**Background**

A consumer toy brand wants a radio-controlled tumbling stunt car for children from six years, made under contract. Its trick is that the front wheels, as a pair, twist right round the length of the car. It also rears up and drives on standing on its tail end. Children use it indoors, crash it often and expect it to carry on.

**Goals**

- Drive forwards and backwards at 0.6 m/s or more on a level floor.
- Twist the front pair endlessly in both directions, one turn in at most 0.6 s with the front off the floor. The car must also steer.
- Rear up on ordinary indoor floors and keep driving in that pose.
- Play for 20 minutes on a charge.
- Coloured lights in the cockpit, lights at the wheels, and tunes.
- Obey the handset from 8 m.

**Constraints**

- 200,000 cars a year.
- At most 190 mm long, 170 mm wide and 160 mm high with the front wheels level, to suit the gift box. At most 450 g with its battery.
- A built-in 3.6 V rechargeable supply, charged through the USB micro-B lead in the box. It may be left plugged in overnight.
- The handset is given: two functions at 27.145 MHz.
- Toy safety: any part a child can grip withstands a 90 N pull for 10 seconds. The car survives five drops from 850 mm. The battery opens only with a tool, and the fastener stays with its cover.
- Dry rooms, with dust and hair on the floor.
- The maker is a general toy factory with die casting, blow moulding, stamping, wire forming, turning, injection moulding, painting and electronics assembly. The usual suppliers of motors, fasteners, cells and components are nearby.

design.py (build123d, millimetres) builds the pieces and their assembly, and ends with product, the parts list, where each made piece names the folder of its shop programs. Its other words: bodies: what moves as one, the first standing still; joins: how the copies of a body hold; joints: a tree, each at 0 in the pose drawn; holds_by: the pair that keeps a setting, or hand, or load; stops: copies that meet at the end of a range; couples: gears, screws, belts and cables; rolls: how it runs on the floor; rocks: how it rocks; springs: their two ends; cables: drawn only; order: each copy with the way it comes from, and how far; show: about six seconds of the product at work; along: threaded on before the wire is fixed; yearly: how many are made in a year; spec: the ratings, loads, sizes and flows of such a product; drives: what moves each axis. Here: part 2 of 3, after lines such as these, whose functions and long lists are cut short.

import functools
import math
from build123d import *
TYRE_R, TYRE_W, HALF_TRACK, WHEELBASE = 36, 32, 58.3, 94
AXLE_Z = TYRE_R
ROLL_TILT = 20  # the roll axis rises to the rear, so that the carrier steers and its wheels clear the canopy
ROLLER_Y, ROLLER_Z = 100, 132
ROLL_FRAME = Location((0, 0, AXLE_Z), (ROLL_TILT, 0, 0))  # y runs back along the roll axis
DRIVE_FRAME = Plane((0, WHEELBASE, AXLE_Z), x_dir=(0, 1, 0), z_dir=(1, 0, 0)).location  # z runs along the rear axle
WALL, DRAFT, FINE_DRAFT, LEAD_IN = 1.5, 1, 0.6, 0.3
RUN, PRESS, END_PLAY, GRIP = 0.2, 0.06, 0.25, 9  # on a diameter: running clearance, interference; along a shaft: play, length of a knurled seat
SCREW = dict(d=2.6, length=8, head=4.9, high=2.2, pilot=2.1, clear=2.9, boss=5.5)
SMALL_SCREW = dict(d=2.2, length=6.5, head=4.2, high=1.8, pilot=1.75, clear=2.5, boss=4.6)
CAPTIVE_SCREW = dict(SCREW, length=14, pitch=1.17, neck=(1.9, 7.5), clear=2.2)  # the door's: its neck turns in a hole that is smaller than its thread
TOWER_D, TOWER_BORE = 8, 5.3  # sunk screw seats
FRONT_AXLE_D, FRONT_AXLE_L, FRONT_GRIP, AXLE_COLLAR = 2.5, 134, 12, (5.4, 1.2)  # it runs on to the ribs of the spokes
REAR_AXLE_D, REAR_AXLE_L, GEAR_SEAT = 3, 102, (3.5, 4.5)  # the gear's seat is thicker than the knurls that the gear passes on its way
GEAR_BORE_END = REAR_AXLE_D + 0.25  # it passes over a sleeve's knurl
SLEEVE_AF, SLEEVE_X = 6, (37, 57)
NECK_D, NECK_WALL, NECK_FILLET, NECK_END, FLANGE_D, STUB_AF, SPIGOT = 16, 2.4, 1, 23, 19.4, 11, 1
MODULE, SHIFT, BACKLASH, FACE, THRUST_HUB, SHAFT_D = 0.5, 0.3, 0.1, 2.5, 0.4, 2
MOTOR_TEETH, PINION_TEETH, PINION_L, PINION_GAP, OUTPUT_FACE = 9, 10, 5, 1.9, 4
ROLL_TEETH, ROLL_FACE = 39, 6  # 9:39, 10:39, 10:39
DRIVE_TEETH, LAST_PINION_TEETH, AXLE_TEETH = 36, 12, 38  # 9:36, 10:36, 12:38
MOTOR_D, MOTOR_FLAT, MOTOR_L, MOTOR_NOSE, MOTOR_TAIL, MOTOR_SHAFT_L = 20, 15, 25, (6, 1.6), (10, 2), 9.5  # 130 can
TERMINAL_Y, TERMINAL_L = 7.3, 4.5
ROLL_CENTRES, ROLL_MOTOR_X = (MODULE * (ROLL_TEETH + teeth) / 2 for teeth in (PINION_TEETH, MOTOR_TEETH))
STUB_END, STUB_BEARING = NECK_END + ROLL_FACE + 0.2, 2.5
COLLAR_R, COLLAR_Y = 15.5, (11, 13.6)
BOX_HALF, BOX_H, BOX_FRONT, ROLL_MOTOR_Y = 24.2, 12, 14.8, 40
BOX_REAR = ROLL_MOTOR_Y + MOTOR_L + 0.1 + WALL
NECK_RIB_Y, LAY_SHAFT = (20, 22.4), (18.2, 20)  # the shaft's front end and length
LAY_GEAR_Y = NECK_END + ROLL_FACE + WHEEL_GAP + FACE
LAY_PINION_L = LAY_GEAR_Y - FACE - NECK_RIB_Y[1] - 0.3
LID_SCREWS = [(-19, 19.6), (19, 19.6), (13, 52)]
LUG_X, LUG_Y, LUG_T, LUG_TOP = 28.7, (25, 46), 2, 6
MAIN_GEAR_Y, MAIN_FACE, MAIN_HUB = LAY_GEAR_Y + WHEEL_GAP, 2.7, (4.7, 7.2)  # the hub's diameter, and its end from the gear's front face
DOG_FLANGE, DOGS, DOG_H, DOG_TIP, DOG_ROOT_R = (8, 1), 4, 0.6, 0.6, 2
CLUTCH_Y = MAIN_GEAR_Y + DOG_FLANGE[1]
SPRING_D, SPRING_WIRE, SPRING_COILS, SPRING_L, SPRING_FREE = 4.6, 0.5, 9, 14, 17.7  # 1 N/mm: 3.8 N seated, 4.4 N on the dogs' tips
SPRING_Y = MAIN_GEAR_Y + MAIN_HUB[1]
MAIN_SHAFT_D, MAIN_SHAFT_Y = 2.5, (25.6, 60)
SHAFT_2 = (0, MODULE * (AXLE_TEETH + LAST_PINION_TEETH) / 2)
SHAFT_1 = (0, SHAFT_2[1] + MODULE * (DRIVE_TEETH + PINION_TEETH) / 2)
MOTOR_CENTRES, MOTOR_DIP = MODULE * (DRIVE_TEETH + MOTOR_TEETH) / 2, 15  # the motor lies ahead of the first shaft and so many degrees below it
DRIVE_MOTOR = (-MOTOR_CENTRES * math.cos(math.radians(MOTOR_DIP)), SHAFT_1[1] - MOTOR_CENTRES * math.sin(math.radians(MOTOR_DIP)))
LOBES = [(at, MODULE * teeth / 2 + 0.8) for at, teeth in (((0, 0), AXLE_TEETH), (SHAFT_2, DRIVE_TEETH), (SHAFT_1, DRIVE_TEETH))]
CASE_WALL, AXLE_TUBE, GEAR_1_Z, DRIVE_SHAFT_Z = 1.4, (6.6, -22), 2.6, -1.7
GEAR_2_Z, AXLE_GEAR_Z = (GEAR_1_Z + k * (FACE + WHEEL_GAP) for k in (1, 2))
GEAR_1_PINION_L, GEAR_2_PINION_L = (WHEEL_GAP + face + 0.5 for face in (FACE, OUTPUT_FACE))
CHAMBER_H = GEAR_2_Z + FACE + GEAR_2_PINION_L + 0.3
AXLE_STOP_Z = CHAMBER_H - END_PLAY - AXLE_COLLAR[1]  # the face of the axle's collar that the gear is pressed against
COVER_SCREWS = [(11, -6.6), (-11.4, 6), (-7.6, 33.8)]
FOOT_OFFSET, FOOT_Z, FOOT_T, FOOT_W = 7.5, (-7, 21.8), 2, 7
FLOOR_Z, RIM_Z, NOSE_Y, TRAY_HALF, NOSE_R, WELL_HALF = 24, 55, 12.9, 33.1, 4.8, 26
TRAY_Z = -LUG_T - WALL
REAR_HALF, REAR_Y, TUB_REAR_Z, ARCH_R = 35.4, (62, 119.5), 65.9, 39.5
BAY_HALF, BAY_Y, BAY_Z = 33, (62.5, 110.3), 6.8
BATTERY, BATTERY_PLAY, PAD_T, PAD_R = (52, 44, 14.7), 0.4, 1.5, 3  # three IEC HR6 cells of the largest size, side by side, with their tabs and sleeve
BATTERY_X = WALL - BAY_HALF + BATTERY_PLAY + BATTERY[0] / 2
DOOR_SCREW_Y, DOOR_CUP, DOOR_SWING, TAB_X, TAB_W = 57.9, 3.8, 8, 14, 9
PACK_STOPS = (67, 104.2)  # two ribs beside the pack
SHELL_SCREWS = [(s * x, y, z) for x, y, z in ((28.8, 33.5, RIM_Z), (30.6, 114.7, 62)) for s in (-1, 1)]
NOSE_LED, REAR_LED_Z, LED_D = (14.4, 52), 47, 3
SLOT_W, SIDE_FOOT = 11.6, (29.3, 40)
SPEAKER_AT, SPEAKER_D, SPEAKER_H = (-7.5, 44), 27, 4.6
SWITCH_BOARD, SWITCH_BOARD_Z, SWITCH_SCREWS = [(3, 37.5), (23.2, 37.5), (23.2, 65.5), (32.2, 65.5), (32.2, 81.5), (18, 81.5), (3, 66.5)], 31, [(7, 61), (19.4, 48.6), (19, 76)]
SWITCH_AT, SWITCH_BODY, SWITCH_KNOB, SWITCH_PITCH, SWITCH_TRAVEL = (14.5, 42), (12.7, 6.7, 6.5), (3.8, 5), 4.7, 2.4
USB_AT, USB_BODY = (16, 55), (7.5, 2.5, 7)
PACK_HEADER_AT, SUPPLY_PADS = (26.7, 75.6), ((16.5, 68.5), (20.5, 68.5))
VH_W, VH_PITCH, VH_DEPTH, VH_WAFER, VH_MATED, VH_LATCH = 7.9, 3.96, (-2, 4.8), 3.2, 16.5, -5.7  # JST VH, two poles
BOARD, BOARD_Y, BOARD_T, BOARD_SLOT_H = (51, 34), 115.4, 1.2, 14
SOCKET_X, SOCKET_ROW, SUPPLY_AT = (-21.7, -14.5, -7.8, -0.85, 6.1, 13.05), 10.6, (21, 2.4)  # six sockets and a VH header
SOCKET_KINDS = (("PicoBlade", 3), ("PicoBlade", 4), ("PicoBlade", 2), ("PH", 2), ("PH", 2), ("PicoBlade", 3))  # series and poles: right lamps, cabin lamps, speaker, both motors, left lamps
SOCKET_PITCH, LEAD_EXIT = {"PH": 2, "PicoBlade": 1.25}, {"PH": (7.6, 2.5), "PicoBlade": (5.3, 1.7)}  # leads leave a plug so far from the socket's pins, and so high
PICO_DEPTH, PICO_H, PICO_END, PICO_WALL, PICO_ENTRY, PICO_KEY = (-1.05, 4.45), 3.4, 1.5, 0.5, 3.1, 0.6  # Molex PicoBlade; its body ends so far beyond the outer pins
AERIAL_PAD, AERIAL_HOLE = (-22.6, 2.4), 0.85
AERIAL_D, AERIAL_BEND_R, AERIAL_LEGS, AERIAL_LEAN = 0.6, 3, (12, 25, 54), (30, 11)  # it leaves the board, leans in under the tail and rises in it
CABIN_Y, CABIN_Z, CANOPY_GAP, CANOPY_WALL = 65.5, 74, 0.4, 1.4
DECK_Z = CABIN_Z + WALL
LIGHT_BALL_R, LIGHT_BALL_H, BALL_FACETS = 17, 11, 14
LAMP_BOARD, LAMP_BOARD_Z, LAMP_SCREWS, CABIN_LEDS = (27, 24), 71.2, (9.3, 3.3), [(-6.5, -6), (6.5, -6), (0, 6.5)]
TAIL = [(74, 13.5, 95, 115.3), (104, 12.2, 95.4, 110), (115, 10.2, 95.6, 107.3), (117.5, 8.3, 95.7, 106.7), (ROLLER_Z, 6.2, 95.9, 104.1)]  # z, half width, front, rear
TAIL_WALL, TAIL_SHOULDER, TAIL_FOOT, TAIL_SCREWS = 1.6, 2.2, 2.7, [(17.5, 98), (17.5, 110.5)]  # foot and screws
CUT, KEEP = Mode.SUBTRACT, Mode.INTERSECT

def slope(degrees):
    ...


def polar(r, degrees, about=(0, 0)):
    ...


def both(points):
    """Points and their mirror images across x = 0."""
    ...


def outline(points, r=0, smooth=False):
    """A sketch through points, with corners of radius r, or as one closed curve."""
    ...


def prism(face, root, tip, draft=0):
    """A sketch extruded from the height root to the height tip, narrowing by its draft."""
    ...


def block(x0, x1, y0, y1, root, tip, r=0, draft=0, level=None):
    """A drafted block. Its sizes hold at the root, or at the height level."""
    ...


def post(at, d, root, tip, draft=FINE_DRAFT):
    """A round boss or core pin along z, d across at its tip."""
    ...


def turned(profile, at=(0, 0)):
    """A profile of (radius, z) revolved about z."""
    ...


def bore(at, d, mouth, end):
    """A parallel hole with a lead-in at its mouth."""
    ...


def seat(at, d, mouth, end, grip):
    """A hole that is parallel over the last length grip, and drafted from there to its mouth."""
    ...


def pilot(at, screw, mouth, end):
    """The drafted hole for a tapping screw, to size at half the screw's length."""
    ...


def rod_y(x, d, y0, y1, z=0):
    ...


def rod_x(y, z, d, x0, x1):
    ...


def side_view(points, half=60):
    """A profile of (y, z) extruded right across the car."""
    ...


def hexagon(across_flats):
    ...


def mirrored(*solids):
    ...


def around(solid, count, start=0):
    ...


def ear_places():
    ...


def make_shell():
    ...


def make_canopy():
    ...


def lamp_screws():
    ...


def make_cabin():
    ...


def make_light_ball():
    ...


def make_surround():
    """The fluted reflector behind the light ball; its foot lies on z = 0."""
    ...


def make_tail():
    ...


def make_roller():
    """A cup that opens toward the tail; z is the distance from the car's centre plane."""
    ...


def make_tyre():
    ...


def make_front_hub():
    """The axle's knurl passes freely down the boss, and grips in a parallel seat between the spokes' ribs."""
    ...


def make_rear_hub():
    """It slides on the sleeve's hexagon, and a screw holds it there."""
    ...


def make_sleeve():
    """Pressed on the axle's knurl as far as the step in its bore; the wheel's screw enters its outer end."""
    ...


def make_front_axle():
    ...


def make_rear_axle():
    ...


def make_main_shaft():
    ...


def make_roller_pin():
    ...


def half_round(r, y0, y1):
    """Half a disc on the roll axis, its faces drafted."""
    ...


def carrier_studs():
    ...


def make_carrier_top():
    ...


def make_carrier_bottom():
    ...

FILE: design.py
# ================================================================ gears
def teeth(count, shift):
    """The outline of an involute spur gear with a tooth on +x."""
    pitch, pressure = MODULE * count / 2, math.radians(20)
    base, root, tip = pitch * math.cos(pressure), pitch + MODULE * (shift - 1.25), pitch + MODULE * (shift + 1 - 0.1 * (shift > 0))
    thick = MODULE * (math.pi / 2 + 2 * shift * math.tan(pressure)) - BACKLASH * (0.2 if shift > 0 else 0.8)
    involute = lambda a: math.tan(a) - a
    half = lambda r: math.degrees(thick / (2 * pitch) + involute(pressure) - involute(math.acos(min(base / r, 1))))
    start = max(base, root)
    radii = [start, (2 * start + tip) / 3, tip]
    with BuildSketch() as gear:
        with BuildLine():
            for k in range(count):
                at, following = 360 * k / count, 360 * (k + 1) / count
                for side in (-1, 1):
                    ThreePointArc(*(polar(r, at + side * half(r)) for r in radii))
                    if start > root:
                        Line(polar(root, at + side * half(start)), polar(start, at + side * half(start)))
                Line(polar(tip, at - half(tip)), polar(tip, at + half(tip)))
                Line(polar(root, at + half(start)), polar(root, following - half(start)))
        make_face()
    return gear.face()


def make_pinion():
    with BuildPart() as pinion:
        extrude(teeth(MOTOR_TEETH, SHIFT), PINION_L, dir=(0, 0, 1))
        add(bore((0, 0), SHAFT_D - PRESS, 0, PINION_L), mode=CUT)
    return pinion.part


def compound_gear(wheel, pinion, pinion_l):
    with BuildPart() as gear:
        extrude(teeth(wheel, -SHIFT), FACE, dir=(0, 0, 1))
        extrude(teeth(pinion, SHIFT), FACE + pinion_l, dir=(0, 0, 1))
        add(turned([(2.9, 0), (MODULE * wheel / 2 - 2.2, 0), (MODULE * wheel / 2 - 2.4, 1), (3.1, 1)]), mode=CUT)
        add(post((0, 0), 3.8, 0, -THRUST_HUB, 10))
        add(bore((0, 0), SHAFT_D + RUN, -THRUST_HUB, FACE + pinion_l), mode=CUT)
    return gear.part


def make_lay_gear():
    return compound_gear(ROLL_TEETH, PINION_TEETH, LAY_PINION_L)


def dogs(face, way, reach, more=0):
    """Radial ridges with flanks at 45 degrees, which stand out of the face at that height; more makes their grooves."""
    tip, high = DOG_TIP / 2, DOG_H + more
    section = outline([(-tip - DOG_H, face), (tip + DOG_H, face), (tip - more, face + way * high), (more - tip, face + way * high)])
    return around(Solid.extrude(Plane.YZ.offset(DOG_ROOT_R - more) * section, (reach - DOG_ROOT_R + 2 * more, 0, 0)), DOGS)


def make_main_pinion():
    """Pressed on the main shaft; z runs forward from the face of its dogs."""
    (d, thick), length = DOG_FLANGE, CLUTCH_Y - STUB_END - 0.2
    with BuildPart() as pinion:
        extrude(teeth(PINION_TEETH, SHIFT), length, dir=(0, 0, 1))
        add([post((0, 0), d, 0, thick, 0), *dogs(0, -1, d / 2 - 0.2)])
        add(bore((0, 0), SHAFT_D - PRESS, 0, length), mode=CUT)
    return pinion.part


def make_main_gear():
    """Loose on the main shaft; z runs back from its front face, in which the pinion's flange is sunk."""
    (d, deep), (hub_d, hub_end), rim = DOG_FLANGE, MAIN_HUB, MODULE * ROLL_TEETH / 2 - 2.2
    with BuildPart() as gear:
        extrude(teeth(ROLL_TEETH, -SHIFT), MAIN_FACE, dir=(0, 0, 1))
        add(post((0, 0), hub_d, MAIN_FACE, hub_end))
        add([post((0, 0), 2 * rim, 0, deep, 10), *dogs(deep, 1, d / 2, 0.1), bore((0, 0), MAIN_SHAFT_D + RUN, deep, hub_end)], mode=CUT)
    return gear.part


def make_clutch_spring():
    with BuildPart() as spring:
        with BuildSketch():
            Circle(SPRING_D / 2)
            Circle(SPRING_D / 2 - SPRING_WIRE, mode=CUT)
        extrude(amount=SPRING_L)
    return spring.part


def make_first_gear():
    return compound_gear(DRIVE_TEETH, PINION_TEETH, GEAR_1_PINION_L)


def make_second_gear():
    return compound_gear(DRIVE_TEETH, LAST_PINION_TEETH, GEAR_2_PINION_L)


def make_carrier_gear():
    with BuildPart() as gear:
        extrude(teeth(ROLL_TEETH, -SHIFT), ROLL_FACE, dir=(0, 0, 1))
        add([prism(hexagon(STUB_AF - PRESS), 0, ROLL_FACE), prism(hexagon(STUB_AF + 0.4), 0, 0.5, 30)], mode=CUT)
    return gear.part


def make_axle_gear():
    """Pressed on the axle's seat as far as the collar; z runs from that side into the case, where its long hub sets the axle's end play."""
    face, (seat_d, seat_l), rim = AXLE_GEAR_Z + OUTPUT_FACE, GEAR_SEAT, MODULE * AXLE_TEETH / 2 - 2.2
    stop, end, r = face - AXLE_STOP_Z, face - END_PLAY, (seat_d - PRESS) / 2
    with BuildPart() as gear:
        extrude(teeth(AXLE_TEETH, -SHIFT), OUTPUT_FACE, dir=(0, 0, 1))
        add(turned([(0, 0), (rim, 0), (rim - 0.2, 2.2), (3.7, 2.2), (3.5, stop), (0, stop)]), mode=CUT)
        add(post((0, 0), 5.2, OUTPUT_FACE, end))
        add(turned([(0, stop), (r + LEAD_IN, stop), (r, stop + LEAD_IN), (r, stop + seat_l + 0.5), (GEAR_BORE_END / 2, end), (0, end)]), mode=CUT)
    return gear.part


def meshing(driven, count, turn, direction):
    """The angle at which a gear meshes with one of count teeth that stands at turn, from which it lies in direction."""
    return direction + 180 + 180 / driven - (turn - direction) * count / driven


# ================================================================ roll gearbox; each half stands on its parting face
def roll_room(inset):
    """The inside of a half at inset = WALL, its outside at 0."""
    return block(inset - BOX_HALF, BOX_HALF - inset, BOX_FRONT + inset, BOX_REAR - inset, 0, BOX_H - inset, 3 - inset, FINE_DRAFT)


def roll_notches(hand):
    """The seats in the end walls: the carrier's neck, and the motor's tail with its terminals."""
    motor, r = -hand * ROLL_MOTOR_X, (NECK_D + RUN) / 2
    mouth = Solid.make_cone(r + NECK_FILLET + 0.8, r - 0.2, NECK_FILLET + 1, Plane((0, COLLAR_Y[0] - 1, 0), z_dir=(0, 1, 0)))
    return [rod_y(0, 2 * r, COLLAR_Y[0] - 1, NECK_END), mouth, rod_y(motor, MOTOR_TAIL[0] + 0.1, BOX_REAR - 3, BOX_REAR + 1), block(motor - 1.8, motor + 1.8, BOX_REAR - 2, BOX_REAR + 1, 0, TERMINAL_Y + 1.5, 0, 2)]


def roll_half(hand, collar_r):
    """hand is 1 for the lid and -1 for the box, which is turned over."""
    motor, lay, top = -hand * ROLL_MOTOR_X, hand * ROLL_CENTRES, BOX_H - WALL / 2
    rib = lambda x0, x1, y0, y1: block(hand * x0, hand * x1, y0, y1, top, 0, 0, FINE_DRAFT, level=0)
    wide, lay_end = BOX_HALF - WALL / 2 - 0.2, LAY_GEAR_Y + THRUST_HUB + END_PLAY
    main_end = SPRING_Y + SPRING_L + AXLE_COLLAR[1] + END_PLAY
    with BuildPart() as half:
        add([roll_room(0), half_round(collar_r, COLLAR_Y[0], BOX_FRONT + WALL)])
        add([roll_room(WALL), half_round(min(collar_r - 1.7, BOX_H - WALL - 0.3), COLLAR_Y[1], BOX_FRONT + 3)], mode=CUT)
        if collar_r > BOX_H:
            add(half_round(collar_r - 1.7, COLLAR_Y[1], BOX_FRONT), mode=CUT)
        # bearing rib of the neck, a rib that keeps the carrier's gear on, lay shaft's rib, the motor's bulkhead and saddle, and the main shaft's post
        add(rib(-wide, -6.5, STUB_END + 0.3, STUB_END + 1.6) - rod_y(motor, SHAFT_D + 1.4, NECK_END, MAIN_GEAR_Y))
        add([rib(-wide + 4, wide - 4, *NECK_RIB_Y), rib(ROLL_CENTRES - 1.7, wide, lay_end, lay_end + 1.3), rib(-wide, wide, ROLL_MOTOR_Y - WALL, ROLL_MOTOR_Y)])
        add(rib(-2.8, 2.8, main_end, main_end + 1.9))
        add([rib(x0, x1, ROLL_MOTOR_Y + 11, ROLL_MOTOR_Y + 12.3) for x0, x1 in ((-wide, -ROLL_MOTOR_X - MOTOR_FLAT / 2 - 0.12), (MOTOR_FLAT / 2 + 0.12 - ROLL_MOTOR_X, -SPRING_D / 2 - 0.7))])
        add([rod_y(lay, SHAFT_D, LAY_SHAFT[0], sum(LAY_SHAFT)), rod_y(0, MAIN_SHAFT_D + RUN, SPRING_Y, MAIN_SHAFT_Y[1])], mode=CUT)
        add([rod_y(x, d, MAIN_GEAR_Y, ROLL_MOTOR_Y + 1) for x, d in ((motor, MOTOR_NOSE[0]), (0, MAIN_HUB[0] + 1))], mode=CUT)
        add(roll_notches(hand), mode=CUT)
    return half.solid()


def make_roll_lid():
    with BuildPart() as lid:
        add(roll_half(1, COLLAR_R))
        for at in LID_SCREWS:
            add(post(at, TOWER_D - 0.4, BOX_H - 0.5, 0))
            add([post(at, SMALL_SCREW["boss"], 0, SPIGOT, 8), post(at, SMALL_SCREW["head"] + 0.5, BOX_H, SPIGOT + WALL), post(at, SMALL_SCREW["clear"], 0, BOX_H, 0)], mode=CUT)
    return lid.part


def lug_places():
    return both([(LUG_X, y) for y in LUG_Y])


def make_roll_box():
    with BuildPart() as box:
        add(roll_half(-1, BOX_H - 0.2))
        for x, y in LID_SCREWS:
            add(post((-x, y), SMALL_SCREW["boss"] - 0.2, BOX_H - 0.5, -SPIGOT))
            if y < NECK_END:
                add(block(-x - 0.8, -x + 0.8, BOX_FRONT + 1, y, BOX_H - 0.8, 0, 0, FINE_DRAFT))
            add(pilot((-x, y), SMALL_SCREW, -SPIGOT, BOX_H - WALL), mode=CUT)
        for x, y in lug_places():
            inner = math.copysign(BOX_HALF - 1, x)
            add([block(inner, x, y - SCREW["boss"] / 2 + 0.2, y + SCREW["boss"] / 2 - 0.2, 0, LUG_T), post((x, y), SCREW["boss"], LUG_T, -LUG_TOP)])
            add(pilot((x, y), SCREW, LUG_T, -LUG_TOP), mode=CUT)
    return box.part


# ================================================================ drive gearbox
def motor_pocket(more, root, tip, level):
    """The 130 can's section grown by more, with draft."""
    grow = abs(level - root) * slope(FINE_DRAFT)
    (x, y), r, flat = DRIVE_MOTOR, MOTOR_D / 2 + more, MOTOR_FLAT / 2 + more
    return post(DRIVE_MOTOR, 2 * (r + grow - abs(tip - root) * slope(FINE_DRAFT)), root, tip) & block(x - flat, x + flat, y - 20, y + 20, root, tip, 0, FINE_DRAFT, level)


def chamber(more, root, tip):
    """The lobed room of the gears, and the motor's pocket, grown by more."""
    lobes = [post(at, 2 * (r + more), root, tip) for at, r in LOBES]
    return motor_pocket(more + 0.05, root, -MOTOR_L - more, -MOTOR_L).fuse(*lobes)


def fork(x, root, at, inner=None):
    """A foot with a slot for its screw, which stands at z = at. It reaches in as far as x = inner."""
    way, side, r = math.copysign(1, at - root), math.copysign(FOOT_W / 2, x), SCREW["clear"] / 2
    slot = Solid.make_cylinder(r, 2 * FOOT_T, Plane((x, -FOOT_T, at), z_dir=(0, 1, 0))).fuse(block(x - r, x + r, -FOOT_T, FOOT_T, at + 4 * way, at, 0, 2, level=at))
    return block(x - side if inner is None else inner, x + side, -FOOT_T / 2, FOOT_T / 2, root, at + 2.8 * way, 0, FINE_DRAFT, level=at) - slot


def make_drive_case():
    (mx, my), (tube_d, tube_end) = DRIVE_MOTOR, AXLE_TUBE
    with BuildPart() as case:
        add(chamber(CASE_WALL, CHAMBER_H, -CASE_WALL))
        add([post(at, SMALL_SCREW["boss"], CHAMBER_H, -CASE_WALL) for at in COVER_SCREWS])
        add([post((0, 0), tube_d - 0.6, 0, tube_end), *(post(at, 4.6, 0, DRIVE_SHAFT_Z - 1.2) for at in (SHAFT_1, SHAFT_2)), fork(FOOT_OFFSET, CHAMBER_H, FOOT_Z[0], 2)])
        add(chamber(0, CHAMBER_H, 0), mode=CUT)
        # ribs that set the motor's mesh, and the gears' thrust bosses
        add([block(mx + s * MOTOR_FLAT / 2, mx + s * (MOTOR_FLAT / 2 + 0.8), my - 0.4, my + 0.4, -MOTOR_L, -4) for s in (-1, 1)])
        add([post(at, 3.7, 0, z - THRUST_HUB - END_PLAY) for at, z in ((SHAFT_1, GEAR_1_Z), (SHAFT_2, GEAR_2_Z))])
        add([seat(at, SHAFT_D, z - THRUST_HUB - END_PLAY, DRIVE_SHAFT_Z, 3) for at, z in ((SHAFT_1, GEAR_1_Z), (SHAFT_2, GEAR_2_Z))], mode=CUT)
        add([post((0, 0), REAR_AXLE_D + 0.6, 0, tube_end + 4), seat((0, 0), REAR_AXLE_D + RUN, tube_end + 4, tube_end, 3)], mode=CUT)
        add([pilot(at, SMALL_SCREW, CHAMBER_H, -CASE_WALL) for at in COVER_SCREWS], mode=CUT)
        add([post(DRIVE_MOTOR, MOTOR_TAIL[0] + RUN, -MOTOR_L, -MOTOR_L - 2, 0), block(mx - 1.8, mx + 1.8, my - TERMINAL_Y - 1.3, my + TERMINAL_Y + 1.3, -MOTOR_L, -MOTOR_L - 2)], mode=CUT)
    return case.part


def make_drive_cover():
    (mx, my), top, shaft_end = DRIVE_MOTOR, CHAMBER_H + WALL, DRIVE_SHAFT_Z + LAY_SHAFT[1]
    gear_end = GEAR_1_Z + FACE + GEAR_1_PINION_L + END_PLAY
    with BuildPart() as cover:
        with BuildSketch(Plane.XY.offset(CHAMBER_H)):
            for at, r in LOBES:
                with Locations(at):
                    Circle(r + CASE_WALL + 0.15)
            with Locations(*COVER_SCREWS):
                Circle(SMALL_SCREW["boss"] / 2 + 0.15)
            with BuildSketch():
                with Locations(DRIVE_MOTOR):
                    Circle(MOTOR_D / 2 + CASE_WALL + 0.45)
                    Rectangle(MOTOR_FLAT + 2 * CASE_WALL + 0.9, 2 * MOTOR_D, mode=KEEP)
        extrude(amount=WALL)
        add([post((0, 0), AXLE_TUBE[0] - 0.6, top, top + 5), *(post(at, 4.6, top, shaft_end + 1.4) for at in (SHAFT_1, SHAFT_2)), fork(-FOOT_OFFSET + 1, top - 0.5, FOOT_Z[1], -2)])
        add([post(SHAFT_1, 4.2, CHAMBER_H, gear_end), *(post((mx - 2, my + y), 2.8, CHAMBER_H, 0) for y in (-6, 6))])  # the two posts hold the motor in
        add([seat(at, SHAFT_D + 0.05, mouth, shaft_end + 0.2, 2.5) for at, mouth in ((SHAFT_1, gear_end), (SHAFT_2, CHAMBER_H))], mode=CUT)
        add(seat((0, 0), REAR_AXLE_D + RUN, CHAMBER_H, top + 5, 3), mode=CUT)
        add([post(at, SMALL_SCREW["clear"], CHAMBER_H, top, 0) for at in COVER_SCREWS], mode=CUT)
    return cover.part


# ================================================================ tub
def foot_screws():
    return [(FOOT_Z[0], WHEELBASE + FOOT_OFFSET), (FOOT_Z[1], WHEELBASE - FOOT_OFFSET + 1)]


def side_screws():
    return [(s * SIDE_FOOT[0], WHEELBASE - s * FOOT_OFFSET) for s in (1, -1)]


@functools.cache
def tub_body(inset=0):
    """The nose tray, the well of the roll gearbox and the rear box, open above."""
    tray = ROLL_FRAME * block(inset - TRAY_HALF, TRAY_HALF - inset, NOSE_Y + inset, 100, 45, TRAY_Z + inset, NOSE_R - inset, DRAFT, level=TRAY_Z)
    well = ROLL_FRAME * block(inset - WELL_HALF, WELL_HALF - inset, NOSE_Y + inset, 100, 45, -50, 3 - inset, DRAFT, level=TRAY_Z)
    front = tray.fuse(well) & block(-50, 50, -30, REAR_Y[0] + 4, FLOOR_Z + inset, 80)
    return front.fuse(block(inset - REAR_HALF, REAR_HALF - inset, REAR_Y[0] + inset, REAR_Y[1] - inset, 80, FLOOR_Z + inset, 5.4 - inset, FINE_DRAFT, level=FLOOR_Z))


def below_rim():
    """All that lies under the tub's rim, which follows the wheel arch and drops under the shell's rear edge."""
    wheel_arch = rod_x(WHEELBASE, AXLE_Z, 2 * ARCH_R + 1, -80, 80) & side_view([(40, 50), (REAR_Y[1] - 2, 50), (REAR_Y[1] - 4, 80), (40, 80)], 80)
    return side_view([(-40, -40), (170, -40), (170, TUB_REAR_Z), (WHEELBASE, TUB_REAR_Z), (WHEELBASE, 60), (56, 60), (45, RIM_Z), (-40, RIM_Z)], 80).fuse(wheel_arch)


def bay(inset=0):
    """The battery box at inset 0, the room in it at WALL."""
    if inset:
        return block(inset - BAY_HALF, BAY_HALF - inset, BAY_Y[0] + inset, BAY_Y[1] - inset, BAY_Z, FLOOR_Z, 0.8, FINE_DRAFT, level=FLOOR_Z)
    return block(-BAY_HALF - 0.4, BAY_HALF + 0.4, BAY_Y[0] - 0.4, BAY_Y[1] + 0.4, FLOOR_Z + 0.5, BAY_Z, 2.5, FINE_DRAFT)


def tub_notches():
    """What is open to the rim: the seat of the gearbox's collar, the nose lamps' seats and the slots for the axle."""
    collar = ROLL_FRAME * rod_y(0, 2 * BOX_H, 0, NOSE_Y + 2).fuse(block(-COLLAR_R - 0.3, COLLAR_R + 0.3, 0, NOSE_Y + 2, 30, -0.2, 0, FINE_DRAFT, level=0))
    y, z = NOSE_LED
    r = LED_D / 2 + 0.05
    lamp = rod_x(y, z, 2 * r, TRAY_HALF - 3, TRAY_HALF + 3).fuse(block(TRAY_HALF - 3, TRAY_HALF + 3, y - r, y + r, RIM_Z + 1, z, 0, 2, level=z))
    x0, x1 = REAR_HALF - 2.5, REAR_HALF + 2.5
    slot = block(x0, x1, WHEELBASE - SLOT_W / 2, WHEELBASE + SLOT_W / 2, 80, AXLE_Z, 0, FINE_DRAFT, level=AXLE_Z).fuse(rod_x(WHEELBASE, AXLE_Z, REAR_AXLE_D + 0.4, x0, x1))
    return [collar, *mirrored(lamp, slot)]


def tab_slots():
    return mirrored(block(TAB_X - TAB_W / 2 - 0.3, TAB_X + TAB_W / 2 + 0.3, BAY_Y[1] - 3, BAY_Y[1] + 1, BAY_Z + WALL - 0.1, BAY_Z + 2 * WALL + 0.3))


def lug_holes():
    """Drawn along z, and wide enough for screws that stand square to the tray."""
    places = [(ROLL_FRAME * Pos(x, y, TRAY_Z + WALL / 2)).position for x, y in lug_places()]
    return [post((p.X, p.Y), SCREW["d"] + 0.9, p.Z + 1.6, p.Z - 1.6, 0) for p in places]


def floor_windows():
    """For the switch, the charging socket, the pack's plug and the lowest lobe of the drive gearbox."""
    window = lambda at, length, width: block(at[0] - length / 2 - 0.3, at[0] + length / 2 + 0.3, at[1] - width / 2 - 0.3, at[1] + width / 2 + 0.3, FLOOR_Z, FLOOR_Z + WALL, 0.4)
    (x, y), plug = PACK_HEADER_AT, VH_DEPTH[1] - VH_LATCH
    return [window(SWITCH_AT, *SWITCH_BODY[:2]), window(USB_AT, *USB_BODY[:2]), window((x, y - VH_LATCH - plug / 2), VH_W, plug + 0.6),
            window(((CHAMBER_H + WALL - CASE_WALL) / 2, WHEELBASE), CHAMBER_H + WALL + CASE_WALL, 11.4)]

def make_tub():
    floor, (speaker_x, speaker_y) = FLOOR_Z + WALL, SPEAKER_AT
    with BuildPart() as tub:
        add(tub_body() & below_rim())
        add(tub_body(WALL), mode=CUT)
        for x, y, top in SHELL_SCREWS:
            add(post((x, y), TOWER_D, FLOOR_Z, top) & tub_body(WALL / 2))
            add([post((x, y), TOWER_BORE, FLOOR_Z, top - WALL), post((x, y), SCREW["clear"], top - WALL, top, 0)], mode=CUT)
        # battery box, with the door's boss and tab slots, and the pack's stops
        add([bay(), post((0, DOOR_SCREW_Y), SCREW["boss"], FLOOR_Z, BAY_Z + DOOR_CUP), block(-0.7, 0.7, DOOR_SCREW_Y + 2, BAY_Y[0] + 1, FLOOR_Z, BAY_Z + DOOR_CUP + 1, 0, FINE_DRAFT)])
        thread = BAY_Z + DOOR_CUP - WALL + CAPTIVE_SCREW["neck"][1]
        add([bay(WALL), block(WALL - BAY_HALF - 0.2, BAY_HALF - WALL + 0.2, BAY_Y[0] - 1, BAY_Y[0] + 3, BAY_Z, BAY_Z + WALL), *tab_slots()], mode=CUT)
        add([post((0, DOOR_SCREW_Y), SCREW["clear"], BAY_Z + DOOR_CUP, thread), pilot((0, DOOR_SCREW_Y), SCREW, thread, FLOOR_Z + 0.4)], mode=CUT)
        add([block(BATTERY_X + BATTERY[0] / 2 + BATTERY_PLAY, BAY_HALF - 1, y, y + 1.1, FLOOR_Z + 0.5, FLOOR_Z - PAD_T - BATTERY[2] / 2, 0, FINE_DRAFT, level=FLOOR_Z) for y in PACK_STOPS])
        # bosses for the drive gearbox, with their gussets, and for the side covers and the switch board
        (x0, y0), (x1, y1) = foot_screws()
        add([block(a, b, y - WALL / 2, y + WALL / 2, floor, AXLE_Z - FOOT_T / 2 - 0.3, 0, FINE_DRAFT) for a, b, y in ((x0 - 12, x0, y0), (x1, SIDE_FOOT[0], y1))])
        for places, top, screw in ((foot_screws(), AXLE_Z - FOOT_T / 2, SCREW), (side_screws(), SIDE_FOOT[1], SCREW), (SWITCH_SCREWS, SWITCH_BOARD_Z, SMALL_SCREW)):
            add([post(at, screw["boss"], floor, top) for at in places])
            add([pilot(at, screw, top, floor - (screw is SMALL_SCREW) * 0.4) for at in places], mode=CUT)
        add(lug_holes(), mode=CUT)
        # slots for the receiver board
        for x0, x1, y0, y1 in ((-1.6, 1, BOARD_Y - BOARD_T - 1.3, BOARD_Y - BOARD_T), (-5.2, -4, BOARD_Y, REAR_Y[1] - 1)):
            add(mirrored(block(BOARD[0] / 2 + x0, BOARD[0] / 2 + x1, y0, y1, floor, floor + BOARD_SLOT_H, 0, FINE_DRAFT, level=floor + 3)))
        add(mirrored(block(BOARD[0] / 2 + 0.05, BOARD[0] / 2 + 1.7, BOARD_Y - BOARD_T - 1.3, REAR_Y[1] - 1, floor, floor + BOARD_SLOT_H, 0, FINE_DRAFT)))
        # speaker's seat and slots
        r = SPEAKER_D / 2 + 0.05
        add(turned([(r - 1.2, floor), (r + 1.2, floor), (r + 1.1, floor + 2.8), (r + 0.15, floor + 2.8), (r, floor + 2.4), (r, floor + 0.6), (r - 1.2, floor + 0.6)], SPEAKER_AT))
        add([block(speaker_x - half, speaker_x + half, speaker_y + y - 0.8, speaker_y + y + 0.8, FLOOR_Z, floor, 0.7) for y, half in ((-8, 6), (-4, 9), (0, 10), (4, 9), (8, 6))], mode=CUT)
        add([*floor_windows(), *tub_notches()], mode=CUT)
    return tub.part


def make_side_cover():
    """Closes the axle's slot and holds a wheel lamp. z points into the tub from the wall's inner face, y is up from the axle.."""
    high, half, lamp = ARCH_R, SLOT_W / 2 - 0.1, REAR_LED_Z - AXLE_Z
    foot_y, foot_z = SIDE_FOOT[1] - AXLE_Z + FOOT_T / 2, REAR_HALF - WALL - SIDE_FOOT[0]
    with BuildPart() as cover:
        add(prism(outline([(-half, 0), (half, 0), (half + 0.35, high), (-half - 0.35, high)]), 0, -WALL))
        add(prism(outline([(-half - 1.6, 0), (half + 5.3, 0), (half + 5.3, 8), (half + 1.6, 12), (half + 1.6, high - 1), (-half - 1.6, high - 1)], 0.8), 0, 1.2))
        add(block(-half + 1.4, half - 1.4, lamp + 4, high - 2.4, 1.2, 0, 1, 3), mode=CUT)
        add(fork(FOOT_OFFSET, 0.6, foot_z).translate((0, foot_y, 0)))
        add([post((0, 0), REAR_AXLE_D + 0.4, -WALL, 2, 0), bore((0, lamp), LED_D + 0.1, 1.2, -WALL)], mode=CUT)
    return cover.part


def make_door():
    """It swings shut on its two tabs, and keeps its screw. z = 0 is its outer face.."""
    half, front, rear = BAY_HALF - WALL - 0.05, BAY_Y[0], BAY_Y[1] - WALL - 0.2
    with BuildPart() as door:
        add([block(-half, half, front, rear, 0, WALL, 1), block(-5.5, 5.5, DOOR_SCREW_Y - 4.4, front + 9, 0, WALL, 4), post((0, DOOR_SCREW_Y), TOWER_D, WALL, DOOR_CUP)])
        tab = side_view([(rear - 2.8, WALL), (rear + 1.8, WALL), (rear + 1.8, 2 * WALL), (rear - 0.6, 2 * WALL)], TAB_W / 2)  # its front is sloped to pass under the pack
        add(mirrored(tab.translate((TAB_X, 0, 0))))
        add([post((0, DOOR_SCREW_Y), TOWER_BORE, 0, DOOR_CUP - WALL), post((0, DOOR_SCREW_Y), CAPTIVE_SCREW["clear"], 0, DOOR_CUP, 0)], mode=CUT)
        add([block(-7, 7, front + y, front + y + 1.2, 0, 0.4, 0.4) for y in (6, 8.6, 11.2)], mode=CUT)
    return door.part


def make_pad():
    """Foam between the battery and the roof of its box.."""
    with BuildPart() as pad:
        with BuildSketch():
            RectangleRounded(BATTERY[0] - 11, BATTERY[1] - 13, PAD_R)
        extrude(amount=PAD_T)
    return pad.part


# ================================================================ boards
def make_receiver():
    with BuildPart() as board:
        with BuildSketch():
            RectangleRounded(*BOARD, 1)
            with Locations(AERIAL_PAD):
                Circle(AERIAL_HOLE / 2, mode=CUT)
        extrude(amount=BOARD_T)
    return board.part


def from_below(at):
    """A place in the car, on the switch board, whose parts face down."""
    return at[0], -at[1]


def make_switch_board():
    with BuildPart() as board:
        with BuildSketch():
            add(outline([from_below(at) for at in SWITCH_BOARD], 1))
            with Locations(*(from_below(at) for at in SWITCH_SCREWS)):
                Circle(SMALL_SCREW["clear"] / 2, mode=CUT)
        extrude(amount=BOARD_T)
    return board.part


def make_aerial():
    """Stiff wire that stands on the receiver by itself, so that the tail goes down over it. It starts along z through the board."""
    (through, first, second), (lean, upper) = AERIAL_LEGS, AERIAL_LEAN
    heading = lambda angle: Vector(*polar(1, 90 - angle))
    set_back = lambda angle: AERIAL_BEND_R * slope(angle / 2)
    knee = Vector(0, 0, through + set_back(90))
    elbow = knee + heading(lean) * (set_back(90) + first + set_back(lean - upper))
    with BuildPart() as aerial:
        with BuildLine():
            FilletPolyline((0, 0, 0), knee, elbow, elbow + heading(upper) * (set_back(lean - upper) + second), radius=AERIAL_BEND_R)
        with BuildSketch():
            Circle(AERIAL_D / 2)
        sweep()
    return aerial.part


def make_lamp_board():
    with BuildPart() as board:
        with BuildSketch():
            RectangleRounded(*LAMP_BOARD, 3)
            with Locations(*both([LAMP_SCREWS])):
                Circle(SMALL_SCREW["clear"] / 2, mode=CUT)
        extrude(amount=BOARD_T)
    return board.part


# ================================================================ bought parts
def tapping_screw(size):
    d, length, head, high = (size[k] for k in ("d", "length", "head", "high"))
    neck_d, neck_l = size.get("neck", (d, 0))
    shank = [(d / 2, -neck_l), (neck_d / 2, -neck_l), (neck_d / 2, 0)] if neck_l else [(d / 2, 0)]
    with BuildPart() as screw:
        add(turned([(0, -length), (0.1 * d, -length), (d / 2, 0.8 * d - length), *shank, (head / 2, 0), (head / 2, 0.58 * high), (head / 3, high), (0, high)]))
        add([block(-a, a, -b, b, high, 0.45 * high) for a, b in ((0.27 * head, 0.25), (0.25, 0.27 * head))], mode=CUT)
    return screw.part


def make_screw():
    return tapping_screw(SCREW)


def make_small_screw():
    return tapping_screw(SMALL_SCREW)


def make_door_screw():
    return tapping_screw(CAPTIVE_SCREW)


def make_gear_shaft():
    r, length = SHAFT_D / 2, LAY_SHAFT[1]
    with BuildPart() as pin:
        add(turned([(0, 0), (r - 0.2, 0), (r, 0.2), (r, length - 0.2), (r - 0.2, length), (0, length)]))
    return pin.part


def make_motor_can():
    """The flats face x; the shaft points to +z from the front face."""
    with BuildPart() as can:
        with BuildSketch():
            Circle(MOTOR_D / 2)
            Rectangle(MOTOR_FLAT, MOTOR_D, mode=KEEP)
        extrude(amount=-MOTOR_L)
        add([post((0, 0), MOTOR_NOSE[0], 0, MOTOR_NOSE[1], 0), post((0, 0), MOTOR_TAIL[0], -MOTOR_L, -MOTOR_L - MOTOR_TAIL[1], 0)])
        add([block(-0.9, 0.9, y - 0.2, y + 0.2, -MOTOR_L, -MOTOR_L - TERMINAL_L) for y in (-TERMINAL_Y, TERMINAL_Y)])
        add([post((0, 0), SHAFT_D + 0.06, -MOTOR_L, MOTOR_NOSE[1], 0), post((0, 0), 13.2, -MOTOR_L + 4.8, -2.8, 0)], mode=CUT)
    return can.part


def make_motor_rotor():
    with BuildPart() as rotor:
        add([post((0, 0), SHAFT_D, -MOTOR_L + 0.2, MOTOR_SHAFT_L, 0), post((0, 0), 12.6, -MOTOR_L + 5, -3, 0)])
    return rotor.part


def make_capacitor():
    """A disc whose legs reach the motor's two terminals."""
    with BuildPart() as capacitor:
        Cylinder(2.3, 1.8)
        fillet(capacitor.edges().filter_by(GeomType.CIRCLE), 0.7)
        add(rod_y(0, 0.5, 0.2 - TERMINAL_Y, TERMINAL_Y - 0.2))
    return capacitor.part


def make_led():
    with BuildPart() as led:
        add([post((0, 0), 3.8, 0, 1, 0), post((0, 0), LED_D, 1, 3.66, 0), Solid.make_sphere(LED_D / 2, angle1=0).translate((0, 0, 3.66))])
        add([block(x - 0.25, x + 0.25, -0.25, 0.25, 0, -4) for x in (-1.25, 1.25)])
    return led.part


def make_battery():
    length, width, high = BATTERY
    with BuildPart() as pack:
        with BuildSketch(Plane.YZ):
            with Locations(*((y * (width - high) / 2, high / 2) for y in (-1, 0, 1))):
                Circle(high / 2)
            with Locations((0, high / 2)):
                Rectangle(width - high, high - 2)
        extrude(amount=length / 2, both=True)
    return pack.part


def vh_posts(side):
    return [block(x - side / 2, x + side / 2, -side / 2, side / 2, VH_WAFER, 10.9) for x in (-VH_PITCH / 2, VH_PITCH / 2)]


def make_power_header():
    """JST VH: its posts point along z, and the wall of its lock keys the plug."""
    with BuildPart() as header:
        add([block(-VH_W / 2, VH_W / 2, *VH_DEPTH, 0, VH_WAFER), block(-2.7, 2.7, -3.7, VH_DEPTH[0], 0, 9.4), *vh_posts(1.14)])
    return header.part


def make_power_plug():
    """JST VHR-2N, as it sits on its header."""
    with BuildPart() as plug:
        add([block(-VH_W / 2, VH_W / 2, VH_DEPTH[0] + 0.1, VH_DEPTH[1] - 0.2, VH_WAFER, VH_MATED), block(-2, 2, VH_LATCH, -3.8, 6, VH_MATED - 1), block(-2, 2, -4, 0, 10.4, 12)])
        add(vh_posts(1.1), mode=CUT)
    return plug.part


def make_speaker():
    """It faces down from z = 0."""
    r = SPEAKER_D / 2
    with BuildPart() as speaker:
        add(turned([(r - 1.2, 0), (r, 0), (r, 2), (8, 2.8), (6.5, 2.8), (6.5, SPEAKER_H), (0, SPEAKER_H), (0, 0.8), (4, 1.6)]))
    return speaker.part


def make_switch():
    """An SS12D10 changeover slide switch: it stands on z = 0, and its knob slides along x."""
    (length, width, high), half = SWITCH_BODY, SWITCH_KNOB[0] / 2
    with BuildPart() as switch:
        add(block(-length / 2, length / 2, -width / 2, width / 2, 0, high))
        add([block(-half - SWITCH_TRAVEL / 2, half + SWITCH_TRAVEL / 2, -half - 0.05, half + 0.05, high, high - 1), block(-5.2, 5.2, -2.7, 2.7, high - 0.5, high - 3)], mode=CUT)
    return switch.part


def make_switch_knob():
    high, (side, length) = SWITCH_BODY[2], SWITCH_KNOB
    with BuildPart() as knob:
        add([block(-side / 2, side / 2, -side / 2, side / 2, high - 1, high + length), block(-3.6, 3.6, -2.65, 2.65, high - 2.95, high - 0.55)])
    return knob.part


def make_charging_socket():
    """USB micro-B, standing on z = 0: its mouth is the standard's 6.9 x 1.85."""
    length, width, high = USB_BODY
    keyed = lambda x, y: outline([(-x, -y), (x, -y), (x, y - 0.8), (x - 0.8, y), (0.8 - x, y), (-x, y - 0.8)])
    with BuildPart() as socket:
        add(prism(keyed(length / 2, width / 2), 0, high))
        add(prism(keyed(6.9 / 2, 1.85 / 2), high - 3.5, high), mode=CUT)
        add(block(-2.5, 2.5, -0.65, -0.05, high - 3.5, high - 0.8))
    return socket.part


def make_socket():
    """JST S2B-PH-K: it lies on z = 0 with its mouth toward +y, and has a slot for the plug's key."""
    with BuildPart() as socket:
        add(block(-2.95, 2.95, -1.35, 6.25, 0, 4.8))
        add([block(-2.4, 2.4, 0.3, 6.25, 0.6, 4.2), block(-0.6, 0.6, 1.5, 6.25, 4.2, 4.8)], mode=CUT)
    return socket.part


def make_plug():
    """JST PHR-2, as it sits in its socket."""
    with BuildPart() as plug:
        add([block(-2.42, 2.42, 0.3, 6.25, 0.6, 4.2), block(-2.9, 2.9, 6.25, 7.6, 0.3, 4.8), block(-0.5, 0.5, 2, 6.25, 4.2, 4.8)])
    return plug.part


def half_span(series, poles):
    """From the middle of a socket to its outer pins, which take the two leads."""
    return SOCKET_PITCH[series] * (poles - 1) / 2


def make_small_socket(poles):
    """Molex PicoBlade 53048: it lies on z = 0 with its mouth toward +y, and has a slot for each of the plug's two keys."""
    span, (back, mouth) = half_span("PicoBlade", poles), PICO_DEPTH
    room, floor = span + PICO_END - PICO_WALL, mouth - PICO_ENTRY
    with BuildPart() as socket:
        add(block(-span - PICO_END, span + PICO_END, back, mouth, 0, PICO_H))
        add(block(-room, room, floor, mouth, PICO_WALL, PICO_H - PICO_WALL), mode=CUT)
        add(mirrored(block(room - PICO_KEY, room, floor, mouth, PICO_H - PICO_WALL, PICO_H)), mode=CUT)
    return socket.part


def make_small_plug(poles):
    """Molex PicoBlade 51021, as it sits in its socket."""
    span, mouth = half_span("PicoBlade", poles), PICO_DEPTH[1]
    room, floor = span + PICO_END - PICO_WALL, mouth - PICO_ENTRY
    with BuildPart() as plug:
        add([block(-room - 0.02, room + 0.02, floor, mouth, PICO_WALL, PICO_H - PICO_WALL), block(-span - PICO_END, span + PICO_END, mouth, LEAD_EXIT["PicoBlade"][0], 0.2, PICO_H)])
        add(mirrored(block(room - PICO_KEY + 0.1, room - 0.1, floor, mouth, PICO_H - PICO_WALL, PICO_H)))
    return plug.part


# ================================================================ assembly
def along_x(x, y, z, side=1):
    """Places a piece whose z is to point outward on that side of the car."""
    return Plane((side * x, y, z), x_dir=(0, side, 0), z_dir=(side, 0, 0)).location


def forward(x, y, turn=0):
    """Places a piece in the roll gearbox with its z toward the nose."""
    return ROLL_FRAME * Location((x, y, 0), (90, 0, 0)) * Rot(0, 0, turn)


def in_drive(at, z, turn=0):
    return DRIVE_FRAME * Location((*at, z), (0, 0, turn))


def head_down(x, y, z):
    return Location((x, y, z), (180, 0, 0))


def sockets_of(series, poles):
    return [place for place, kind in zip(SOCKETS, SOCKET_KINDS) if kind == (series, poles)]


OVER, FLIP = Rot(0, 180, 0), Rot(180, 0, 0)
LAY_TURN = meshing(PINION_TEETH, ROLL_TEETH, 0, 0)
MAIN_TURN = meshing(PINION_TEETH, ROLL_TEETH, LAY_TURN, 180)
ROLL_PINION_TURN = meshing(MOTOR_TEETH, ROLL_TEETH, MAIN_TURN, 180)
GEAR_2_TURN = meshing(LAST_PINION_TEETH, AXLE_TEETH, 0, 90)
GEAR_1_TURN = meshing(PINION_TEETH, DRIVE_TEETH, GEAR_2_TURN, 90)
DRIVE_PINION_TURN = meshing(MOTOR_TEETH, DRIVE_TEETH, GEAR_1_TURN, 180 + MOTOR_DIP)
WHEELS = [along_x(HALF_TRACK, y, AXLE_Z, side) for y in (0, WHEELBASE) for side in (1, -1)]
MOTORS = [in_drive(DRIVE_MOTOR, 0), forward(-ROLL_MOTOR_X, ROLL_MOTOR_Y)]
BOARD_PLACE = Location((0, BOARD_Y, FLOOR_Z + WALL + BOARD[1] / 2), (90, 0, 0))
SOCKETS = [BOARD_PLACE * Pos(x, SOCKET_ROW, BOARD_T) for x in SOCKET_X]
NOSE_WALL_X = TRAY_HALF - WALL + 0.2
LEDS = [*(along_x(NOSE_WALL_X - 1, *NOSE_LED, s) for s in (1, -1)), *(along_x(REAR_HALF - WALL - 2.2, WHEELBASE, REAR_LED_Z, s) for s in (1, -1))]
BATTERY_PLACE = Location((BATTERY_X, sum(BAY_Y) / 2, BAY_Z + WALL))
SWITCH_BOARD_PLACE = head_down(0, 0, SWITCH_BOARD_Z + BOARD_T)
PACK_HEADER = head_down(*PACK_HEADER_AT, SWITCH_BOARD_Z)
SUPPLY_HEADER = BOARD_PLACE * Location((*SUPPLY_AT, BOARD_T + VH_DEPTH[1]), (-90, 0, 0))

if __name__ == "__main__":
    screw, small_screw, tyre, pinion, gear_shaft = make_screw(), make_small_screw(), make_tyre(), make_pinion(), make_gear_shaft()
    front_hub, rear_hub, sleeve, roller, side_cover = make_front_hub(), make_rear_hub(), make_sleeve(), make_roller(), make_side_cover()
    can, rotor, capacitor, led, socket, plug = make_motor_can(), make_motor_rotor(), make_capacitor(), make_led(), make_socket(), make_plug()
    power_header, power_plug = make_power_header(), make_power_plug()
    small_socket, small_plug = ({poles: make(poles) for poles in (2, 3, 4)} for make in (make_small_socket, make_small_plug))
    assembly = Compound(children=[
        Location() * make_tub(),  # Tub-1
        Location() * make_shell(),  # Shell-1
        Location() * make_canopy(),  # Canopy-1
        Location() * make_cabin(),  # Cabin-1
        Location((0, CABIN_Y, DECK_Z)) * make_light_ball(),  # Light ball-1
        Location((0, CABIN_Y, DECK_Z)) * make_surround(),  # Surround-1
        Location() * make_tail(),  # Tail-1
        along_x(0, ROLLER_Y, ROLLER_Z) * make_roller_pin(),  # Roller pin-1
        *[along_x(0, ROLLER_Y, ROLLER_Z, s) * roller for s in (1, -1)],  # Roller
        *[place * tyre for place in WHEELS],  # Tyre
        *[place * front_hub for place in WHEELS[:2]],  # Front hub
        *[place * rear_hub for place in WHEELS[2:]],  # Rear hub
        along_x(0, 0, AXLE_Z) * make_front_axle(),  # Front axle-1
        ROLL_FRAME * make_carrier_top(),  # Carrier top-1
        ROLL_FRAME * OVER * make_carrier_bottom(),  # Carrier bottom-1
        *[ROLL_FRAME * head_down(x, y, -SPIGOT - WALL) * small_screw for x, y, _ in carrier_studs()],  # Carrier screw
        ROLL_FRAME * Location((0, NECK_END, 0), (-90, 0, 0)) * make_carrier_gear(),  # Carrier gear-1
        ROLL_FRAME * OVER * make_roll_box(),  # Roll box-1
        ROLL_FRAME * make_roll_lid(),  # Roll lid-1
        forward(ROLL_CENTRES, LAY_GEAR_Y, LAY_TURN) * make_lay_gear(),  # Lay gear-1
        forward(0, CLUTCH_Y, MAIN_TURN) * make_main_pinion(),  # Main pinion-1
        forward(0, MAIN_GEAR_Y, MAIN_TURN) * FLIP * make_main_gear(),  # Main gear-1
        forward(0, SPRING_Y + SPRING_L) * make_clutch_spring(),  # Clutch spring-1
        forward(0, 0) * FLIP * make_main_shaft(),  # Main shaft-1
        *[place * gear_shaft for place in (in_drive(SHAFT_1, DRIVE_SHAFT_Z), in_drive(SHAFT_2, DRIVE_SHAFT_Z), forward(ROLL_CENTRES, sum(LAY_SHAFT)))],  # Gear shaft
        *[ROLL_FRAME * Pos(x, y, SPIGOT + WALL) * small_screw for x, y in LID_SCREWS],  # Lid screw
        *[ROLL_FRAME * head_down(x, y, TRAY_Z) * screw for x, y in lug_places()],  # Lug screw
        *[place * can for place in MOTORS],  # Motor can
        *[place * rotor for place in MOTORS],  # Motor rotor
        *[place * Pos(0, 0, -MOTOR_L - TERMINAL_L + 1) * capacitor for place in MOTORS],  # Capacitor
        *[place * Location((0, 0, PINION_GAP), (0, 0, turn)) * pinion for place, turn in zip(MOTORS, (DRIVE_PINION_TURN, ROLL_PINION_TURN))],  # Pinion
        DRIVE_FRAME * make_drive_case(),  # Drive case-1
        DRIVE_FRAME * make_drive_cover(),  # Drive cover-1
        in_drive(SHAFT_1, GEAR_1_Z, GEAR_1_TURN) * make_first_gear(),  # First gear-1
        in_drive(SHAFT_2, GEAR_2_Z, GEAR_2_TURN) * make_second_gear(),  # Second gear-1
        in_drive((0, 0), AXLE_GEAR_Z + OUTPUT_FACE) * FLIP * make_axle_gear(),  # Axle gear-1
        DRIVE_FRAME * make_rear_axle(),  # Rear axle-1
        *[along_x(SLEEVE_X[0], WHEELBASE, AXLE_Z, s) * sleeve for s in (1, -1)],  # Sleeve
        *[along_x(SLEEVE_X[1] + WALL, WHEELBASE, AXLE_Z, s) * small_screw for s in (1, -1)],  # Wheel screw
        *[in_drive(at, CHAMBER_H + WALL) * small_screw for at in COVER_SCREWS],  # Cover screw
        *[Pos(x, y, AXLE_Z + FOOT_T / 2) * screw for x, y in foot_screws()],  # Foot screw
        *[along_x(REAR_HALF - WALL, WHEELBASE, AXLE_Z, s) * OVER * side_cover for s in (1, -1)],  # Side cover
        *[Pos(x, y, SIDE_FOOT[1] + FOOT_T) * screw for x, y in side_screws()],  # Side screw
        *[place * led for place in LEDS],  # Wheel lamp
        Location((0, 0, BAY_Z)) * make_door(),  # Door-1
        head_down(0, DOOR_SCREW_Y, BAY_Z + DOOR_CUP - WALL) * make_door_screw(),  # Door screw-1
        BATTERY_PLACE * make_battery(),  # Battery-1
        PACK_HEADER * power_plug,  # Pack plug-1
        PACK_HEADER * power_header,  # Pack socket-1
        BATTERY_PLACE * Pos(0, 0, FLOOR_Z - PAD_T - BAY_Z - WALL) * make_pad(),  # Pad-1
        Location((*SPEAKER_AT, FLOOR_Z + WALL + 0.6)) * make_speaker(),  # Speaker-1
        SWITCH_BOARD_PLACE * make_switch_board(),  # Switch board-1
        head_down(*SWITCH_AT, SWITCH_BOARD_Z) * make_switch(),  # Switch-1
        head_down(SWITCH_AT[0] - SWITCH_TRAVEL / 2, SWITCH_AT[1], SWITCH_BOARD_Z) * make_switch_knob(),  # Switch knob-1
        *[Pos(x, y, SWITCH_BOARD_Z + BOARD_T) * small_screw for x, y in SWITCH_SCREWS],  # Switch screw
        head_down(*USB_AT, SWITCH_BOARD_Z) * make_charging_socket(),  # Charging socket-1
        BOARD_PLACE * make_receiver(),  # Receiver board-1
        BOARD_PLACE * Pos(*AERIAL_PAD, -0.5) * make_aerial(),  # Aerial-1
        SUPPLY_HEADER * power_header,  # Supply socket-1
        SUPPLY_HEADER * power_plug,  # Supply plug-1
        *[place * socket for place in sockets_of("PH", 2)],  # Board socket
        *[place * plug for place in sockets_of("PH", 2)],  # Plug
        *[place * small_socket[2] for place in sockets_of("PicoBlade", 2)],  # Two-pole socket
        *[place * small_plug[2] for place in sockets_of("PicoBlade", 2)],  # Two-pole plug
        *[place * small_socket[3] for place in sockets_of("PicoBlade", 3)],  # Three-pole socket
        *[place * small_plug[3] for place in sockets_of("PicoBlade", 3)],  # Three-pole plug
        *[place * small_socket[4] for place in sockets_of("PicoBlade", 4)],  # Four-pole socket
        *[place * small_plug[4] for place in sockets_of("PicoBlade", 4)],  # Four-pole plug
        Location((0, CABIN_Y, LAMP_BOARD_Z)) * make_lamp_board(),  # Lamp board-1
        *[head_down(x, y, LAMP_BOARD_Z) * small_screw for x, y in lamp_screws()],  # Lamp screw
        Location((0, CABIN_Y, DECK_Z + LIGHT_BALL_H - 1.2)) * small_screw,  # Ball screw-1
        *[head_down(x, y, CABIN_Z) * screw for x, y in ear_places()],  # Cabin screw
        *[head_down(x, y, TAIL[0][0]) * screw for x, y in both(TAIL_SCREWS)],  # Tail screw
        *[head_down(x, y, z - WALL) * screw for x, y, z in SHELL_SCREWS],  # Shell screw
    ])


# ================================================================ product
def spot(place, x=0, y=0, z=0):
    return [round(v, 3) for v in (place * Pos(x, y, z)).position]


def copies(name, count, first=1):
    return [f"{name}-{k}" for k in range(first, first + count)]


def lead_end(place, at, out):
    """A lead's end on a placed piece: the point, and the way in which the lead leaves it."""
    point = Vector(spot(place, *at))
    return point, (Vector(spot(place, *(Vector(at) + Vector(out)))) - point).normalized()


def wire(colour, d, first, *points):
    """A lead from one end through points to the other end, all on the chassis."""
    (start, leaves), (finish, lands) = first, points[-1]
    points = [start, *(Vector(*p) for p in points[:-1]), finish]
    legs = [(b - a).normalized() for a, b in zip(points, points[1:])]
    ways = [leaves, *((before + after).normalized() for before, after in zip(legs, legs[1:])), -lands]
    return {"d": d, "finish": f"{colour} plastic", "through": [["chassis", [round(v, 2) for v in p], [round(v, 3) for v in way]] for p, way in zip(points, ways)]}


def plug_end(socket, pin):
    series, poles = SOCKET_KINDS[socket]
    return lead_end(SOCKETS[socket], (pin * half_span(series, poles), *LEAD_EXIT[series]), (0, 1, 0))


def motor_end(motor, side, out):
    return lead_end(MOTORS[motor], (0, side * TERMINAL_Y, -MOTOR_L - TERMINAL_L), out)


def lamp_leads(side, pin):
    """From the receiver to the rear lamp of one side, and on to the nose lamp."""
    leg, colour = (-side * pin * 1.25, 0, -4), "yellow" if side * pin > 0 else "brown"
    nose, rear = LEDS[side < 0], LEDS[2 + (side < 0)]
    down = [(22.6 + pin, 107.6, 64.4), (24.6 + pin, 104, 61), (25 + pin, 100.4, 53 + pin)] if side < 0 else [(15 + pin, 108.4, 65), (20.6 + pin, 104 + pin, 63.6), (24.4 + pin, 100.6, 53 + pin)]
    ahead = [(24.6 + pin / 2, 88, 43.4), (24.8 + pin / 2, 78, 43.4), (26.4 + pin / 2, 70.5, 51), (26, 62, 60 - pin / 2), (25.1, 46, 60 - pin / 2), (25.1, 33, 58 - pin / 2), (25.1, 20 - pin, 54.4 - pin)]
    on_side = lambda points: [(side * x, y, z) for x, y, z in points]
    return [wire(colour, 0.8, plug_end(0 if side < 0 else -1, side * pin), *on_side(down), lead_end(rear, leg, (0, 1, -1.5))),
            wire(colour, 0.8, lead_end(rear, leg, (0, -1, -1.5)), *on_side(ahead), lead_end(nose, leg, (side, 0.5, -1.5)))]


def power_end(header, pin):
    return lead_end(header, (pin * VH_PITCH / 2, 1, VH_MATED), (0, 0, 1))


def hinge(name, on, moves, at, axis):
    return {"name": name, "type": "hinge", "on": on, "moves": moves, "at": at, "axis": axis}


def gears(follows, drive, driving_teeth, following_teeth, between):
    return {"follows": follows, "drive": drive, "ratio": -driving_teeth / following_teeth, "between": between}


def put(names, way=None, travel=30, **more):
    return {"put": [names] if isinstance(names, str) else names, **({"from": way, "travel": travel} if way else {}), **more}


def moulded(folder, material, finish):
    return {"folder": folder, "material": material, "finish": finish}


BLACK, WHITE, GREEN, POM = "#151515 plastic", "#f1eee2 plastic", "#8fe03a plastic", "acetal (POM)"
MOTOR = "130 size DC motor with knurled shaft, 3.6 V, 11500 rpm, 1.4 ohm, 6.5 mN m at stall"
SWITCH = "SS12D10 changeover slide switch, 28 V 6 A"
LEFT, RIGHT, UP, DOWN = [1, 0, 0], [-1, 0, 0], [0, 0, 1], [0, 0, -1]
BACK, ROLL_UP = [0, *polar(1, ROLL_TILT)], [0, *polar(1, ROLL_TILT + 90)]
AHEAD, ROLL_DOWN = [-v for v in BACK], [-v for v in ROLL_UP]
POLES = (("black", -1), ("red", 1))
SMALL_PLUGS = {2: "Two-pole", 3: "Three-pole", 4: "Four-pole"}
SOCKET_COPIES, PLUG_COPIES = ([*copies(motors, SOCKET_KINDS.count(("PH", 2))), *(copy for poles, name in SMALL_PLUGS.items() for copy in copies(f"{name} {half}", SOCKET_KINDS.count(("PicoBlade", poles))))]
                              for motors, half in (("Board socket", "socket"), ("Plug", "plug")))
WHEELIE = 100
VOLTS, MOTOR_RPM, MOTOR_OHMS, IDLE_AMPS, FUSE_HOLD_AMPS, STAGE_EFFICIENCY = 3.6, 11500, 1.4, 0.2, 0.5, 0.9
PACK_OHMS, BRIDGE_OHMS, SENSE_OHMS, FUSE_OHMS = 0.25, 0.1, 0.33, 0.25  # the pack's with its switch and leads
FEED_OHMS = PACK_OHMS + BRIDGE_OHMS + SENSE_OHMS + FUSE_OHMS
TORQUE_PER_AMP = (VOLTS - IDLE_AMPS * MOTOR_OHMS) / (MOTOR_RPM * math.pi / 30)
STALL_AMPS = VOLTS / (MOTOR_OHMS + FEED_OHMS)
RATED_SPEED = math.degrees((VOLTS - FUSE_HOLD_AMPS * (MOTOR_OHMS + FEED_OHMS)) / TORQUE_PER_AMP)
DRIVE_RATIO = DRIVE_TEETH / MOTOR_TEETH * DRIVE_TEETH / PINION_TEETH * AXLE_TEETH / LAST_PINION_TEETH
